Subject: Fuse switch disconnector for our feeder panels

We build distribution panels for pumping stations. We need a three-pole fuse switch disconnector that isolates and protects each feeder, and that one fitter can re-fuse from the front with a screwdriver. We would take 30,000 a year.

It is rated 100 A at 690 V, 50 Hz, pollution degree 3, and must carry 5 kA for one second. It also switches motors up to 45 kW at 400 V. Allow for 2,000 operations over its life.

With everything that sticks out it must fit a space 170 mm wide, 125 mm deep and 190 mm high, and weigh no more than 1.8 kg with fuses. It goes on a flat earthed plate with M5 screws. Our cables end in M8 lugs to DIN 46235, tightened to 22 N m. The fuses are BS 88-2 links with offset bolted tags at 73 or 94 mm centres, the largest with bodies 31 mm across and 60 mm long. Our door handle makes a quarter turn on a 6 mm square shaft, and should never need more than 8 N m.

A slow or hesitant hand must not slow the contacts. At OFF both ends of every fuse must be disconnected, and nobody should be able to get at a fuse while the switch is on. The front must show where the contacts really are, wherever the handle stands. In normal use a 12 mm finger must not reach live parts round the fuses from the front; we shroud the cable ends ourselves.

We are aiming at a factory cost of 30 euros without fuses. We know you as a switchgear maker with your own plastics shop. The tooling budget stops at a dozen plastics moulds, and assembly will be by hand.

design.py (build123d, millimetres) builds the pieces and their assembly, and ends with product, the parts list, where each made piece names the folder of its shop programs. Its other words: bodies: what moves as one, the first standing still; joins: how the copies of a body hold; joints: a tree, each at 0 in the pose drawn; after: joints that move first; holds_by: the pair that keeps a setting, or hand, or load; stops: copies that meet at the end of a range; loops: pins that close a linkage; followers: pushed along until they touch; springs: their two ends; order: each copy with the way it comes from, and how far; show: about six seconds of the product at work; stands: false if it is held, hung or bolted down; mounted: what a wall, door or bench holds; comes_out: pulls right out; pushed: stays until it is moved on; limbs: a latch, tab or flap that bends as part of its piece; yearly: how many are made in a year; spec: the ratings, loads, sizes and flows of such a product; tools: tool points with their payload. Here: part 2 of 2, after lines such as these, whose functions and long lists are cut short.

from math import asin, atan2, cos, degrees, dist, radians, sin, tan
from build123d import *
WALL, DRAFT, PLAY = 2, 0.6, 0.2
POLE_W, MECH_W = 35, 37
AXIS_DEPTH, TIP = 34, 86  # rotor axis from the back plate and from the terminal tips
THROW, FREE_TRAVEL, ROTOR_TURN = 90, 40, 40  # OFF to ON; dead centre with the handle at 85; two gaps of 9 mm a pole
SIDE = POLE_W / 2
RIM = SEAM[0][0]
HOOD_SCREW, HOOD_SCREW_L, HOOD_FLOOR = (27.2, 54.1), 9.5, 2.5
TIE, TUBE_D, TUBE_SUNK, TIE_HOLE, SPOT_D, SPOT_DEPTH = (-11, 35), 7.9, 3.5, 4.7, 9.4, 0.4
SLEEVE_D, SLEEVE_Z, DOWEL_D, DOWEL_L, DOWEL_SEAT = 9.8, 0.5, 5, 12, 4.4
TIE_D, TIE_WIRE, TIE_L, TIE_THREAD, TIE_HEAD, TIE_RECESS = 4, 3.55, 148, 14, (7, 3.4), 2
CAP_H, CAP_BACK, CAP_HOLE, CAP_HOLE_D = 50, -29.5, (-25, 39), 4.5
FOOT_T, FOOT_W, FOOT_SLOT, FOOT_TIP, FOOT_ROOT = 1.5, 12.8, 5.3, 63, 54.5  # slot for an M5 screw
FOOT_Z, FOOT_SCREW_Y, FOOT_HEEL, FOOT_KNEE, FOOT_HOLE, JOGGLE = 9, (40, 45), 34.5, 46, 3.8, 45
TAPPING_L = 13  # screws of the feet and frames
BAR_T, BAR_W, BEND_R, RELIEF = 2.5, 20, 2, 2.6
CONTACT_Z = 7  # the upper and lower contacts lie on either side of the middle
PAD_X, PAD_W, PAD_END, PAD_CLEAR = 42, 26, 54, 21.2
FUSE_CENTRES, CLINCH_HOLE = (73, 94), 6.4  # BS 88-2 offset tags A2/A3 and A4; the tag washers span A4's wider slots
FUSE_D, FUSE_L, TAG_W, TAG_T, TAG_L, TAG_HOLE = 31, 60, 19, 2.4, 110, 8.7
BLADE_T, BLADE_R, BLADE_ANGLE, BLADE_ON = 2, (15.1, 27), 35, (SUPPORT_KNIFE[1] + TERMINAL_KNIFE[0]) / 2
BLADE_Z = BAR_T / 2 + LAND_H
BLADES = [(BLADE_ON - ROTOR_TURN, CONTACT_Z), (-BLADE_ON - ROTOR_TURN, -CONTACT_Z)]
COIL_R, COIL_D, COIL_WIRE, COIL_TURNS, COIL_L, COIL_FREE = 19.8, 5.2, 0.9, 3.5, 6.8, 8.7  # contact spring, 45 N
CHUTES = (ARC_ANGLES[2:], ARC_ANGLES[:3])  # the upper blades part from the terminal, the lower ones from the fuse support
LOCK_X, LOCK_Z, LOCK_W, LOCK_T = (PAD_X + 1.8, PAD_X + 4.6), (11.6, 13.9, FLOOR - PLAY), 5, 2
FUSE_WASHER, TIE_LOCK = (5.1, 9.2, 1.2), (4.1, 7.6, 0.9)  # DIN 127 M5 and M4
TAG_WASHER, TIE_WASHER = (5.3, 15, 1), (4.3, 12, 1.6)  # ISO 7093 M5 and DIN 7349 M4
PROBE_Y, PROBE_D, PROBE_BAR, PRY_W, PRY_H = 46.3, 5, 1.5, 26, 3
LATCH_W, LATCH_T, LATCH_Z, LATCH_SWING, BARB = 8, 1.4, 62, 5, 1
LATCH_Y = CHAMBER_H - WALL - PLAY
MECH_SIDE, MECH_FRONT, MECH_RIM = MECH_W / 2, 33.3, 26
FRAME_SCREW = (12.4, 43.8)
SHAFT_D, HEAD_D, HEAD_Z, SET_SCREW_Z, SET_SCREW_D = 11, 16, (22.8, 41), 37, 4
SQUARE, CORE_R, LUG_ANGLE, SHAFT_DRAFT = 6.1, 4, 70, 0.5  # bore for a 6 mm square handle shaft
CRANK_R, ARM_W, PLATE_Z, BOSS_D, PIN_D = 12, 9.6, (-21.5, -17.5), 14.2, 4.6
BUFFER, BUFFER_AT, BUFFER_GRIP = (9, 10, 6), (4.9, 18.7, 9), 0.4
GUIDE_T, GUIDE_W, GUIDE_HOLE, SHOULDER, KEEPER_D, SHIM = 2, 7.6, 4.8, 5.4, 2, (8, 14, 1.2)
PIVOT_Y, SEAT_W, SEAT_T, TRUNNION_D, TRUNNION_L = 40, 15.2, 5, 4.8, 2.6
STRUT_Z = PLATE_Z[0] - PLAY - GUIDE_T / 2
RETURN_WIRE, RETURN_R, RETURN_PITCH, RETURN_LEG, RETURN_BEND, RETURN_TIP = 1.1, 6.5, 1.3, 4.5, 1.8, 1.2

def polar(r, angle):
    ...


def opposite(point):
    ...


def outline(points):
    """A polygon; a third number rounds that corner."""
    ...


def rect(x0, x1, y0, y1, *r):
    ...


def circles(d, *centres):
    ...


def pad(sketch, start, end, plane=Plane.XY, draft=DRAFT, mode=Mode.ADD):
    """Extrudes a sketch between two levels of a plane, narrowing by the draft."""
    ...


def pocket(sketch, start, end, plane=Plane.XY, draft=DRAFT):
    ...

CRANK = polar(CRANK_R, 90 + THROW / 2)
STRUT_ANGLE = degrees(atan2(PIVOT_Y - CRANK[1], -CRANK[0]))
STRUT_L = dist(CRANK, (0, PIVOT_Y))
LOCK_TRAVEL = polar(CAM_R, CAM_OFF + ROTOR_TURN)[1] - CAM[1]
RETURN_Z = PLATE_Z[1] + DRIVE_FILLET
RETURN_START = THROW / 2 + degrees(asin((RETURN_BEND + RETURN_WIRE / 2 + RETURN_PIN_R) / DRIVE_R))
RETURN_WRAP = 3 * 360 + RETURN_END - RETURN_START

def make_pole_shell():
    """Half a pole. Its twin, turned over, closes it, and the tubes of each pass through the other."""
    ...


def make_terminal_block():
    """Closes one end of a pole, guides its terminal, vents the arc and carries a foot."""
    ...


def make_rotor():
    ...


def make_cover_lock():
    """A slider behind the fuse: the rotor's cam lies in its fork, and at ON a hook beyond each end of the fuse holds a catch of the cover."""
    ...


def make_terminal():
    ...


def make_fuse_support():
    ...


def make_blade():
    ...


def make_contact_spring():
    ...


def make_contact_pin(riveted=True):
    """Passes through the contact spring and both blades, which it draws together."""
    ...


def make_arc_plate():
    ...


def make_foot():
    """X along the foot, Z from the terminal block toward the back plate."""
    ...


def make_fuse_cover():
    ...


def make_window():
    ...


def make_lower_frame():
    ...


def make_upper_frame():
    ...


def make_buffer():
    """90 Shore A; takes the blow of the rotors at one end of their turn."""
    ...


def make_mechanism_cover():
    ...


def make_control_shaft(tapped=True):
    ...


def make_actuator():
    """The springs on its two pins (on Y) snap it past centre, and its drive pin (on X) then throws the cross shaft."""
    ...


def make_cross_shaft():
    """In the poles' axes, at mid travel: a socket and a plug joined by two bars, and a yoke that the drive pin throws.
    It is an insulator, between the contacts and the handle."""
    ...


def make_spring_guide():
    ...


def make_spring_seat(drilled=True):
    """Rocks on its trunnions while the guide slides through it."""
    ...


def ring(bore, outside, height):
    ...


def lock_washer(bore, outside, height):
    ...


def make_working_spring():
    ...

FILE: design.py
def return_path():
    """A leg on the drive pin, coils round the control shaft, and an end bent into its keyway."""
    with BuildLine() as path:
        coil = Helix(RETURN_PITCH, RETURN_PITCH * RETURN_WRAP / 360, RETURN_R, mode=Mode.PRIVATE).edge()
        leg = Line((RETURN_R + RETURN_BEND + RETURN_LEG, -RETURN_BEND), (RETURN_R + RETURN_BEND, -RETURN_BEND))
        TangentArc(leg @ 1, coil @ 0, tangent=leg % 1)
        add([coil.trim(k / 10, (k + 1) / 10) for k in range(10)])
        end, inward = coil @ 1, Vector(*polar(-1, RETURN_WRAP))
        bend = TangentArc(end, end + (coil % 1 + inward) * RETURN_BEND, tangent=coil % 1)
        Line(bend @ 1, bend @ 1 + inward * RETURN_TIP)
    return path.wire()


def make_return_spring():
    path = return_path()
    with BuildPart() as spring:
        with BuildSketch(Plane(path @ 0, z_dir=path % 0)):
            Circle(RETURN_WIRE / 2)
        sweep(path=path)
    return spring.part


def make_fuse_link():
    """BS 88-2 size A4; Z from the face of the pads."""
    with BuildPart() as fuse:
        with Locations((0, 0, FUSE_D / 2 + 0.3)):
            Cylinder(FUSE_D / 2 - 0.6, FUSE_L, rotation=(90, 0, 0))
        with Locations(Rot(), Rot(Z=180)):
            pad(circles(FUSE_D, (FUSE_D / 2 + 0.3, 0)), FUSE_L / 2 - 11, FUSE_L / 2, Plane.ZX, 0)
            pad(rect(-TAG_W / 2, TAG_W / 2, FUSE_L / 2, FUSE_L / 2 + TAG_T), 0, FUSE_D * 0.75, draft=0)
            pad(rect(-TAG_W / 2, TAG_W / 2, FUSE_L / 2, TAG_L / 2), 0, TAG_T, draft=0)
            pocket(circles(TAG_HOLE, (0, FUSE_CENTRES[1] / 2)), 0, TAG_T, draft=0)
    return fuse.part


def cross_recess(d):
    """Wings and core of an ISO 4757 recess, with straight walls"""
    wing = [(0.3 * d, -d / 8), (0.55 * d, -d / 8), (0.55 * d, d / 8), (0.3 * d, d / 8)]
    return [(c * x - s * y, s * x + c * y) for c, s in ((1, 0), (0, 1), (-1, 0), (0, -1)) for x, y in wing]


def pan_screw(d, length, head_d, head_h):
    with BuildPart() as screw:
        pad(circles(head_d), 0, head_h, draft=0)
        fillet(screw.edges().group_by(Axis.Z)[-1], head_h * 0.45)
        pad(circles(d), 0, -length, draft=0)
        pocket(outline(cross_recess(d)), head_h, head_h * 0.35, draft=0)
    return screw.part


def make_tie_bolt():
    with BuildPart() as bolt:
        pad(circles(TIE_HEAD[0]), 0, TIE_HEAD[1], draft=0)
        chamfer(bolt.edges().group_by(Axis.Z)[-1], 0.4)
        pad(circles(TIE_WIRE), 0, -TIE_L, draft=0)
        pad(circles(TIE_D), TIE_THREAD - TIE_L, -TIE_L, draft=0)
        pocket(outline(cross_recess(TIE_D)), TIE_HEAD[1], TIE_HEAD[1] - TIE_RECESS, draft=0)
    return bolt.part


def make_tie_nut():
    with BuildPart() as nut:
        with BuildSketch():
            RegularPolygon(3.5, 6, major_radius=False)
            Circle(2, mode=Mode.SUBTRACT)
        extrude(amount=3.2)
    return nut.part


def make_dowel():
    with BuildPart() as dowel:
        pad(circles(DOWEL_D), 0, DOWEL_L, draft=0)
        chamfer(dowel.edges().filter_by(GeomType.CIRCLE), 0.5)
    return dowel.part


def make_clinch_nut():
    with BuildPart() as nut:
        pad(circles(8.7), 0, 2, draft=0)
        pad(circles(CLINCH_HOLE), 0, -0.9, draft=0)
        Hole(2.5)
    return nut.part


def make_set_screw():
    with BuildPart() as screw:
        pad(circles(SET_SCREW_D), 0, -5, draft=0)
        with BuildSketch():
            RegularPolygon(1, 6, major_radius=False)
        extrude(amount=-2, mode=Mode.SUBTRACT)
    return screw.part


WIDTH = 3 * POLE_W + MECH_W
POLES = [Plane((x, -AXIS_DEPTH, TIP), (0, -1, 0), (-1, 0, 0)).location for x in (SIDE, WIDTH - 3 * SIDE, WIDTH - SIDE)]
FACING = Rot(Y=90)  # from a pole's axes to a cover's
MECH = Pos(POLE_W + MECH_SIDE, -AXIS_DEPTH, TIP) * Rot(X=90)
ENDS = [pole * Rot(X=turn) for pole in POLES for turn in (0, 180)]
PAIRS = [pole * Pos(Z=z) * Rot(Z=angle) * Rot(X=180 * (z > 0)) for pole in POLES for angle, z in BLADES]  # Z toward the pole's middle
HALVES = [MECH, MECH * Rot(Z=180)]
STRUTS = [half * Pos(*CRANK, STRUT_Z) * Rot(Z=STRUT_ANGLE) for half in HALVES]
FEET = [ENDS[k] * Plane((CAP_BACK, 0, way * FOOT_Z), (0, 1, 0), (-1, 0, 0)).location for k, way in ((0, 1), (1, -1), (4, -1), (5, 1))]
TAGS = [end * FACING * Pos(0, FUSE_CENTRES[1] / 2, PAD_X + TAG_T) for end in ENDS]
TIES = [POLES[0] * Pos(*point, SIDE) for point in opposite(TIE)]
RETURN = MECH * Pos(Z=RETURN_Z) * Rot(Z=RETURN_START)

if __name__ == "__main__":
    shell, block, rotor, lock = make_pole_shell(), make_terminal_block(), make_rotor(), make_cover_lock()
    terminal, support, blade = make_terminal(), make_fuse_support(), make_blade()
    coil, contact_pin = make_contact_spring(), make_contact_pin()
    arc_plate, foot, cover, window = make_arc_plate(), make_foot(), make_fuse_cover(), make_window()
    guide, seat, spring, shim, buffer = make_spring_guide(), make_spring_seat(), make_working_spring(), ring(*SHIM), make_buffer()
    fuse, clinch_nut, fuse_screw, fuse_washer = make_fuse_link(), make_clinch_nut(), pan_screw(5, 12, 9.5, 3.7), lock_washer(*FUSE_WASHER)
    tie_bolt, tie_lock, tie_washer, tie_nut = make_tie_bolt(), lock_washer(*TIE_LOCK), ring(*TIE_WASHER), make_tie_nut()
    foot_screw, frame_screw = pan_screw(3.5, TAPPING_L, 6.6, 2.9), pan_screw(2.9, TAPPING_L, 5.5, 2.4)
    shell_screw, tag_washer, dowel = pan_screw(2.2, HOOD_SCREW_L, 4.2, 1.8), ring(*TAG_WASHER), make_dowel()
    assembly = Compound(children=[
        *[end * shell for end in ENDS],  # Pole shell
        *[end * block for end in ENDS],  # Terminal block
        *[end * terminal for end in ENDS],  # Terminal
        *[end * support for end in ENDS],  # Fuse support
        *[end * Pos(PAD_X - BAR_T, c / 2) * Rot(Y=-90) * clinch_nut for end in ENDS for c in FUSE_CENTRES],  # Clinch nut
        *[end * Pos(Z=CONTACT_Z) * Rot(Z=a) * Rot(X=90) * arc_plate for k, end in enumerate(ENDS) for a in CHUTES[k % 2]],  # Arc plate
        *[pole * rotor for pole in POLES],  # Rotor
        *[pair * Rot(X=turn) * Pos(Z=BLADE_Z) * blade for pair in PAIRS for turn in (0, 180)],  # Contact blade
        *[pair * Pos(COIL_R, 0, BLADE_Z + BLADE_T) * coil for pair in PAIRS],  # Contact spring
        *[pair * Pos(COIL_R, 0, BLADE_Z + BLADE_T + COIL_L) * contact_pin for pair in PAIRS],  # Contact pin
        *[pole * lock for pole in POLES],  # Cover lock
        *[end * Pos(*HOOD_SCREW, HOOD_FLOOR) * shell_screw for end in ENDS],  # Shell screw
        *[POLES[1] * Pos(x, -y, DOWEL_SEAT - SIDE - DOWEL_L) * dowel for x, y in opposite(TIE)],  # Dowel
        *[pole * FACING * Pos(Z=PAD_X) * fuse for pole in POLES],  # Fuse link
        *[tag * tag_washer for tag in TAGS],  # Tag washer
        *[tag * Pos(Z=TAG_WASHER[2]) * fuse_washer for tag in TAGS],  # Fuse washer
        *[tag * Pos(Z=TAG_WASHER[2] + FUSE_WASHER[2]) * fuse_screw for tag in TAGS],  # Fuse screw
        *[pole * FACING * cover for pole in POLES],  # Fuse cover
        *[pole * FACING * window for pole in POLES],  # Window
        *[place * foot for place in FEET],  # Foot
        *[place * Pos(FOOT_SCREW_Y[0], 0, FOOT_T) * foot_screw for place in FEET],  # Foot screw
        MECH * make_lower_frame(),  # Lower frame
        MECH * make_upper_frame(),  # Upper frame
        MECH * make_mechanism_cover(),  # Mechanism cover
        *[half * Pos(*FRAME_SCREW, WALL) * frame_screw for half in HALVES],  # Frame screw
        MECH * make_control_shaft(),  # Control shaft
        MECH * Pos(0, HEAD_D / 2, SET_SCREW_Z) * Rot(X=-90) * make_set_screw(),  # Set screw
        MECH * Rot(Z=THROW / 2) * make_actuator(),  # Actuator
        MECH * Rot(Y=-90) * Rot(Z=-ROTOR_TURN / 2) * make_cross_shaft(),  # Cross shaft
        *[strut * guide for strut in STRUTS],  # Spring guide
        *[strut * Pos(SHOULDER, 0) * Rot(Y=90) * shim for strut in STRUTS],  # Shim ring
        *[strut * Pos(SHOULDER + SHIM[2], 0) * Rot(Y=90) * spring for strut in STRUTS],  # Working spring
        *[strut * Pos(STRUT_L, 0) * seat for strut in STRUTS],  # Spring seat
        *[MECH * Pos(BUFFER_AT[0], way * BUFFER_AT[1], BUFFER_AT[2]) * buffer for way in (1, -1)],  # Buffer
        RETURN * make_return_spring(),  # Return spring
        *[tie * Pos(Z=-SPOT_DEPTH) * tie_lock for tie in TIES],  # Tie lock washer
        *[tie * Pos(Z=TIE_LOCK[2] - SPOT_DEPTH) * tie_bolt for tie in TIES],  # Tie bolt
        *[tie * Pos(Z=-WIDTH) * Rot(X=180) * tie_washer for tie in TIES],  # Tie washer
        *[tie * Pos(Z=-WIDTH - TIE_WASHER[2]) * Rot(X=180) * tie_nut for tie in TIES],  # Tie nut
    ])


def at(place, *point):
    return list((place * Pos(*point)).position) if point else list(place.position)


def toward(place, *point):
    return list(Vector(at(place, *point)) - place.position)


def copies(name, n, each=1):
    """The copies of a piece in the n-th set of so many each."""
    return [f"{name}-{each * (n - 1) + k + 1}" for k in range(each)]


def made(name, material, finish, **more):
    return {name: {"folder": name.lower().replace(" ", "_"), "material": material, "finish": finish, **more}}


def put(names, way, travel):
    return {"put": names, "from": way, "travel": travel}


LEFT, RIGHT, AHEAD, BEHIND, ABOVE, BELOW = [-1, 0, 0], [1, 0, 0], [0, -1, 0], [0, 1, 0], [0, 0, 1], [0, 0, -1]
GREY, WHITE, NYLON = "#62686a plastic", "#ecece8 plastic", "PA6-GF30 V0"
PHASES, STRUT_NUMBERS = (1, 2, 3), (1, 2)
LATCHES = [(n, end, way) for n in PHASES for end, way in (("upper", 1), ("lower", -1))]


def pole_steps(n):
    top, bottom = 2 * n - 1, 2 * n
    groups, rotor = [], [{"put": [f"Rotor-{n}"]}]
    for k, inside, inner, outer in ((top, BELOW, RIGHT, LEFT), (bottom, ABOVE, LEFT, RIGHT)):
        rotor += [put([f"Contact blade-{2 * k}"], outer, 40), put([f"Contact blade-{2 * k - 1}"], inner, 40), put([f"Contact spring-{k}"], inner, 40),
                  put([f"Contact pin-{k}"], inner, 40)]
        groups += [{"group": f"terminal {k}", "steps": [{"put": [f"Terminal block-{k}"]}, put([f"Terminal-{k}"], inside, 60)]},
                   {"group": f"support {k}", "steps": [{"put": [f"Fuse support-{k}"]}, put(copies("Clinch nut", k, 2), BEHIND, 10)]},
                   {"group": f"shell {k}", "steps": [{"put": [f"Pole shell-{k}"]}, put(copies("Arc plate", k, 3), inner, 35)]}]
    # The rotor goes in with the two knives that stay between its blades at OFF
    rotor += [put([f"@support {top}"], AHEAD, 30), put([f"@terminal {bottom}"], BELOW, 30)]
    loaded = (f"@terminal {top}", f"@rotor {n}", f"Cover lock-{n}", f"@support {bottom}", f"@shell {bottom}")
    steps = [{"put": [f"@shell {top}"]}, *[put([name], RIGHT, 50) for name in loaded],
             put([f"Shell screw-{top}"], LEFT, 30), put([f"Shell screw-{bottom}"], RIGHT, 30)]
    return [*groups, {"group": f"rotor {n}", "steps": rotor}, {"group": f"pole {n}", "steps": steps},
            {"group": f"cover {n}", "steps": [{"put": [f"Fuse cover-{n}"]}, put([f"Window-{n}"], BEHIND, 25)]}]


product = {
    "name": "Three-pole 100 A fuse switch disconnector",
    "yearly": 30000,
    "pieces": {
        **made("Pole shell", NYLON, GREY), **made("Terminal block", NYLON, WHITE), **made("Rotor", "PBT-GF30 V0", "#555555 plastic"),
        **made("Cover lock", NYLON, GREY), **made("Fuse cover", "PC V0", GREY), **made("Window", "PC V0", "#4a4644 clear"),
        **made("Lower frame", NYLON, WHITE), **made("Upper frame", NYLON, WHITE), **made("Mechanism cover", "PC V0", GREY),
        **made("Terminal", "copper ETP", "silver"), **made("Fuse support", "copper ETP", "silver"), **made("Contact blade", "copper ETP", "silver"),
        **made("Contact spring", "spring steel", "steel"), **made("Contact pin", "cold-heading steel C10C", "zinc steel", set=True),
        **made("Buffer", "rubber PU", "black rubber"),
        **made("Arc plate", "steel DC01", "nickel"), **made("Foot", "steel DC01", "zinc steel"), **made("Spring guide", "steel DC01", "zinc steel"),
        **made("Control shaft", "zinc", "zinc", threads=[{"male": False, "d": 4, "pitch": 0.7, "from": [0, HEAD_D / 2, SET_SCREW_Z], "to": [0, SQUARE / 2, SET_SCREW_Z]}]),
        **made("Actuator", "zinc", "zinc"), **made("Cross shaft", "PPS-GF40", "#222222 plastic"), **made("Spring seat", "zinc", "zinc"),
        **made("Working spring", "spring steel", "steel"), **made("Return spring", "stainless spring steel 301", "stainless steel", flexible=True),
        **made("Tie bolt", "cold-heading steel C10C", "zinc steel",
               threads=[{"male": True, "d": TIE_D, "pitch": 0.7, "from": [0, 0, TIE_THREAD - TIE_L], "to": [0, 0, -TIE_L]}]),
        "Fuse link": {"bought": "fuse link BS 88-2 A4, gG 100 A 690 V 8 W, body 31 across, offset tags at 94", "finish": "#66615e ceramic", "material": "ceramic", "grams": 130},
        "Clinch nut": {"bought": "CLINCH M5"},
        "Fuse screw": {"bought": "ISO7045 M5x12"},
        "Tag washer": {"bought": "large or penny washer ISO7093 M5, 15 x 1, zinc steel", "finish": "zinc steel", "material": "steel"},
        "Shim ring": {"bought": "hardened support ring DIN 988 S, 8 x 14 x 1.2", "finish": "steel", "material": "spring steel"},
        "Dowel": {"bought": "ISO2338 5x12"},
        "Shell screw": {"bought": "TAPPING 2.2x9.5"},
        "Fuse washer": {"bought": "spring lock washer M5, DIN 127 B, 5.1 x 9.2 x 1.2", "finish": "zinc steel", "material": "spring steel"},
        "Tie lock washer": {"bought": "spring lock washer M4, DIN 127 B, 4.1 x 7.6 x 0.9", "finish": "zinc steel", "material": "spring steel"},
        "Tie washer": {"bought": "heavy washer DIN 7349 M4, 4.3 x 12 x 1.6, zinc steel", "finish": "zinc steel", "material": "steel"},
        "Tie nut": {"bought": "ISO4032 M4"},
        "Foot screw": {"bought": "TAPPING 3.5x13"},
        "Frame screw": {"bought": "TAPPING 2.9x13"},
        "Set screw": {"bought": "ISO4026 M4x5"},
    },
    "bodies": {
        "frame": ["Lower frame-1"],
        "actuator": ["Actuator-1"],
        "control shaft": ["Control shaft-1", "Set screw-1"],
        "rotors": ["Cross shaft-1", *copies("Rotor", 1, 3), *copies("Contact blade", 1, 12),
                   *copies("Contact spring", 1, 6), *copies("Contact pin", 1, 6)],
        **{f"guide {n}": [f"Spring guide-{n}", f"Shim ring-{n}", f"Working spring-{n}"] for n in STRUT_NUMBERS},
        **{f"seat {n}": [f"Spring seat-{n}"] for n in STRUT_NUMBERS},
        **{f"lock {n}": [f"Cover lock-{n}"] for n in PHASES},
        **{f"cover {n}": [f"Fuse cover-{n}", f"Window-{n}"] for n in PHASES},
    },
    "joins": [
        *[[f"Clinch nut-{k + 1}", f"Fuse support-{k // 2 + 1}", "press"] for k in range(12)],
        *[[f"Arc plate-{k + 1}", f"Pole shell-{k // 3 + 1}", "press"] for k in range(18)],
        *[[f"Contact pin-{k}", f"Contact blade-{2 * k}", "stake"] for k in range(1, 7)],
        *[[name, "Upper frame-1", "press"] for name in copies("Buffer", 1, 2)],
        *[[f"Window-{n}", f"Fuse cover-{n}", "weld"] for n in PHASES],  # ultrasonic, drawn without its energy director
        ["Mechanism cover-1", "Upper frame-1", "snap"],
    ],
    # Contacts, pins and bearings are greased
    "joints": [
        {"name": "switch", "type": "hinge", "on": "frame", "moves": "actuator", "at": at(MECH, 0, 0, PLATE_Z[0]), "axis": BEHIND, "range": [0, THROW]},
        # Its whole range is there at OFF; at ON the upper frame stops the control shaft
        {"name": "free travel", "type": "hinge", "on": "actuator", "moves": "control shaft", "at": at(MECH, 0, 0, PLATE_Z[0]), "axis": BEHIND, "range": [0, FREE_TRAVEL]},
        {"name": "contacts", "type": "hinge", "on": "frame", "moves": "rotors", "at": at(MECH), "axis": LEFT, "range": [0, ROTOR_TURN],
         "holds_by": ["Contact blade-1", "Fuse support-1"]},
        *[{"name": f"guide {n}", "type": "hinge", "on": "actuator", "moves": f"guide {n}", "at": at(STRUTS[n - 1]), "axis": BEHIND} for n in STRUT_NUMBERS],
        *[{"name": f"seat {n}", "type": "slide", "on": f"guide {n}", "moves": f"seat {n}", "at": at(HALVES[n - 1], 0, PIVOT_Y, STRUT_Z),
           "axis": toward(STRUTS[n - 1], -1, 0), "range": [0, 5]} for n in STRUT_NUMBERS],
        *[{"name": f"lock {n}", "type": "slide", "on": "frame", "moves": f"lock {n}", "at": at(POLES[n - 1], LOCK_X[0], 0), "axis": ABOVE,
           "range": [0, LOCK_TRAVEL]} for n in PHASES],
        # A cover comes off only at OFF, and the pull itself bends both latches aside on their ramps
        *[{"name": f"cover {n}", "type": "slide", "on": "frame", "moves": f"cover {n}", "at": at(POLES[n - 1], RIM, 0), "axis": AHEAD, "range": [0, 40],
           "comes_out": True, "after": {f"upper latch {n}": LATCH_SWING, f"lower latch {n}": LATCH_SWING}, "holds_by": [f"Fuse cover-{n}", f"Pole shell-{2 * n}"]} for n in PHASES],
    ],
    "limbs": [{"name": f"{end} latch {n}", "of": f"Fuse cover-{n}", "range": [0, LATCH_SWING], "axis": [-way, 0, 0],
               "box": [[-LATCH_W / 2 - PLAY, way * LATCH_Y - 2, LATCH_Z - 3], [LATCH_W / 2 + PLAY, way * LATCH_Y + 2, RIM + PRY_H - 0.1]],
               "at": at(POLES[n - 1], RIM + PRY_H - 0.1, way * (LATCH_Y - LATCH_T / 2))} for n, end, way in LATCHES],
    "stops": [
        *[{"joint": "switch", "at": angle, "between": ["Actuator-1", "Lower frame-1"]} for angle in (0, THROW)],
        *[{"joint": "free travel", "at": angle, "between": ["Control shaft-1", "Actuator-1"]} for angle in (0, FREE_TRAVEL)],
        *[{"joint": "contacts", "at": angle, "between": ["Cross shaft-1", f"Buffer-{n}"]} for n, angle in ((1, 0), (2, ROTOR_TURN))],
    ],
    "loops": [
        *[{"between": [f"seat {n}", "frame"], "at": at(HALVES[n - 1], 0, PIVOT_Y, STRUT_Z), "axis": BEHIND} for n in STRUT_NUMBERS],
    ],
    "followers": [{"joint": "contacts", "between": ["Cross shaft-1", "Actuator-1"], "pushed": True},
                  *[{"joint": f"lock {n}", "between": [f"Cover lock-{n}", f"Rotor-{n}"], "pushed": True} for n in PHASES]],
    "springs": [
        *[{"copy": f"Working spring-{n}", "from": [f"guide {n}", at(STRUTS[n - 1], SHOULDER + SHIM[2], 0)],
           "to": [f"seat {n}", at(STRUTS[n - 1], STRUT_L - SEAT_T / 2, 0)]} for n in STRUT_NUMBERS],
        {"copy": "Return spring-1", "from": ["actuator", at(RETURN, return_path() @ 0)], "to": ["control shaft", at(RETURN, return_path() @ 1)]},
    ],
    "order": [
        # A keeper wire through trunnions and guide holds each strut at its length, and is drawn out at the back once the frames are screwed
        *[{"group": f"strut {n}", "steps": [
            {"put": [f"Spring guide-{n}"]},
            *[put([f"{name}-{n}"], toward(STRUTS[n - 1], 1, 0), 40) for name in ("Shim ring", "Working spring", "Spring seat")],
        ]} for n in STRUT_NUMBERS],
        *[step for n in PHASES for step in pole_steps(n)],
        {"put": ["Upper frame-1"]},
        put(copies("Buffer", 1, 2), BEHIND, 40),
        *[put([name], BEHIND, 80) for name in ("Control shaft-1", "Cross shaft-1", "Return spring-1", "Actuator-1", "@strut 1", "@strut 2", "Lower frame-1")],
        put(copies("Frame screw", 1, 2), AHEAD, 40),
        put(["Mechanism cover-1"], AHEAD, 30),
        put(["Set screw-1"], ABOVE, 10),
        put(["@pole 1"], LEFT, 20), put(["@pole 2"], RIGHT, 20), put(copies("Dowel", 1, 2), RIGHT, 15), put(["@pole 3"], RIGHT, 20),
        put(copies("Tie lock washer", 1, 2), LEFT, 10), put(copies("Tie bolt", 1, 2), LEFT, 160),
        put(copies("Tie washer", 1, 2), RIGHT, 15), put(copies("Tie nut", 1, 2), RIGHT, 15),
        put(copies("Foot", 1, 4), BEHIND, 10), put(copies("Foot screw", 1, 4), BEHIND, 15),
        *[put(copies(name, 1, count), AHEAD, 50) for name, count in (("Fuse link", 3), ("Tag washer", 6), ("Fuse washer", 6), ("Fuse screw", 6))],
        *[put([f"@cover {n}"], AHEAD, 30) for n in PHASES],
    ],
    "show": [
        {"move": {"free travel": FREE_TRAVEL}, "seconds": 0.5},
        {"move": {"switch": THROW / 2}, "seconds": 0.8},
        {"move": {"switch": THROW, "free travel": 0}, "seconds": 0.4},
        {"move": {"switch": THROW}, "seconds": 0.6},
        {"move": {"switch": THROW / 2}, "seconds": 0.8},
        {"move": {"switch": 0}, "seconds": 0.4},
        {"move": {f"{end} latch {n}": LATCH_SWING for n, end, _ in LATCHES}, "seconds": 0.2},
        {"move": {f"cover {n}": 40 for n in PHASES}, "seconds": 1.2},
        {"move": {f"cover {n}": 0 for n in PHASES}, "seconds": 1},
        {"move": {f"{end} latch {n}": 0 for n, end, _ in LATCHES}, "seconds": 0.2},
    ],
    "stands": False,
    "mounted": copies("Foot", 1, 4),
    "spec": {
        # 5 kA for one second; the loss is without the fuse links; IP20 holds for the fuse covers, and the terminals are bare
        "volts": 690, "amps": 100, "hz": 50, "ka": 5, "watts_lost": 12, "ip": 20, "size": [152, 113, 172], "grams": 1600,
        "work": [{"drive": "switch", "by": "hand", "out": "contacts", "travel": ROTOR_TURN}],
        "loads": [{"joint": "switch", "newton_metres": 8}],
        # The lug bolts are tightened against a second spanner: the housing does not carry their 22 N m
        "mates": [[name, "lug M8"] for name in copies("Terminal", 1, 6)],
        "swap": {"pull": AHEAD, "grip": "Fuse link-1", "release": "cover 1", "live": False, "tools": True},
    },
}
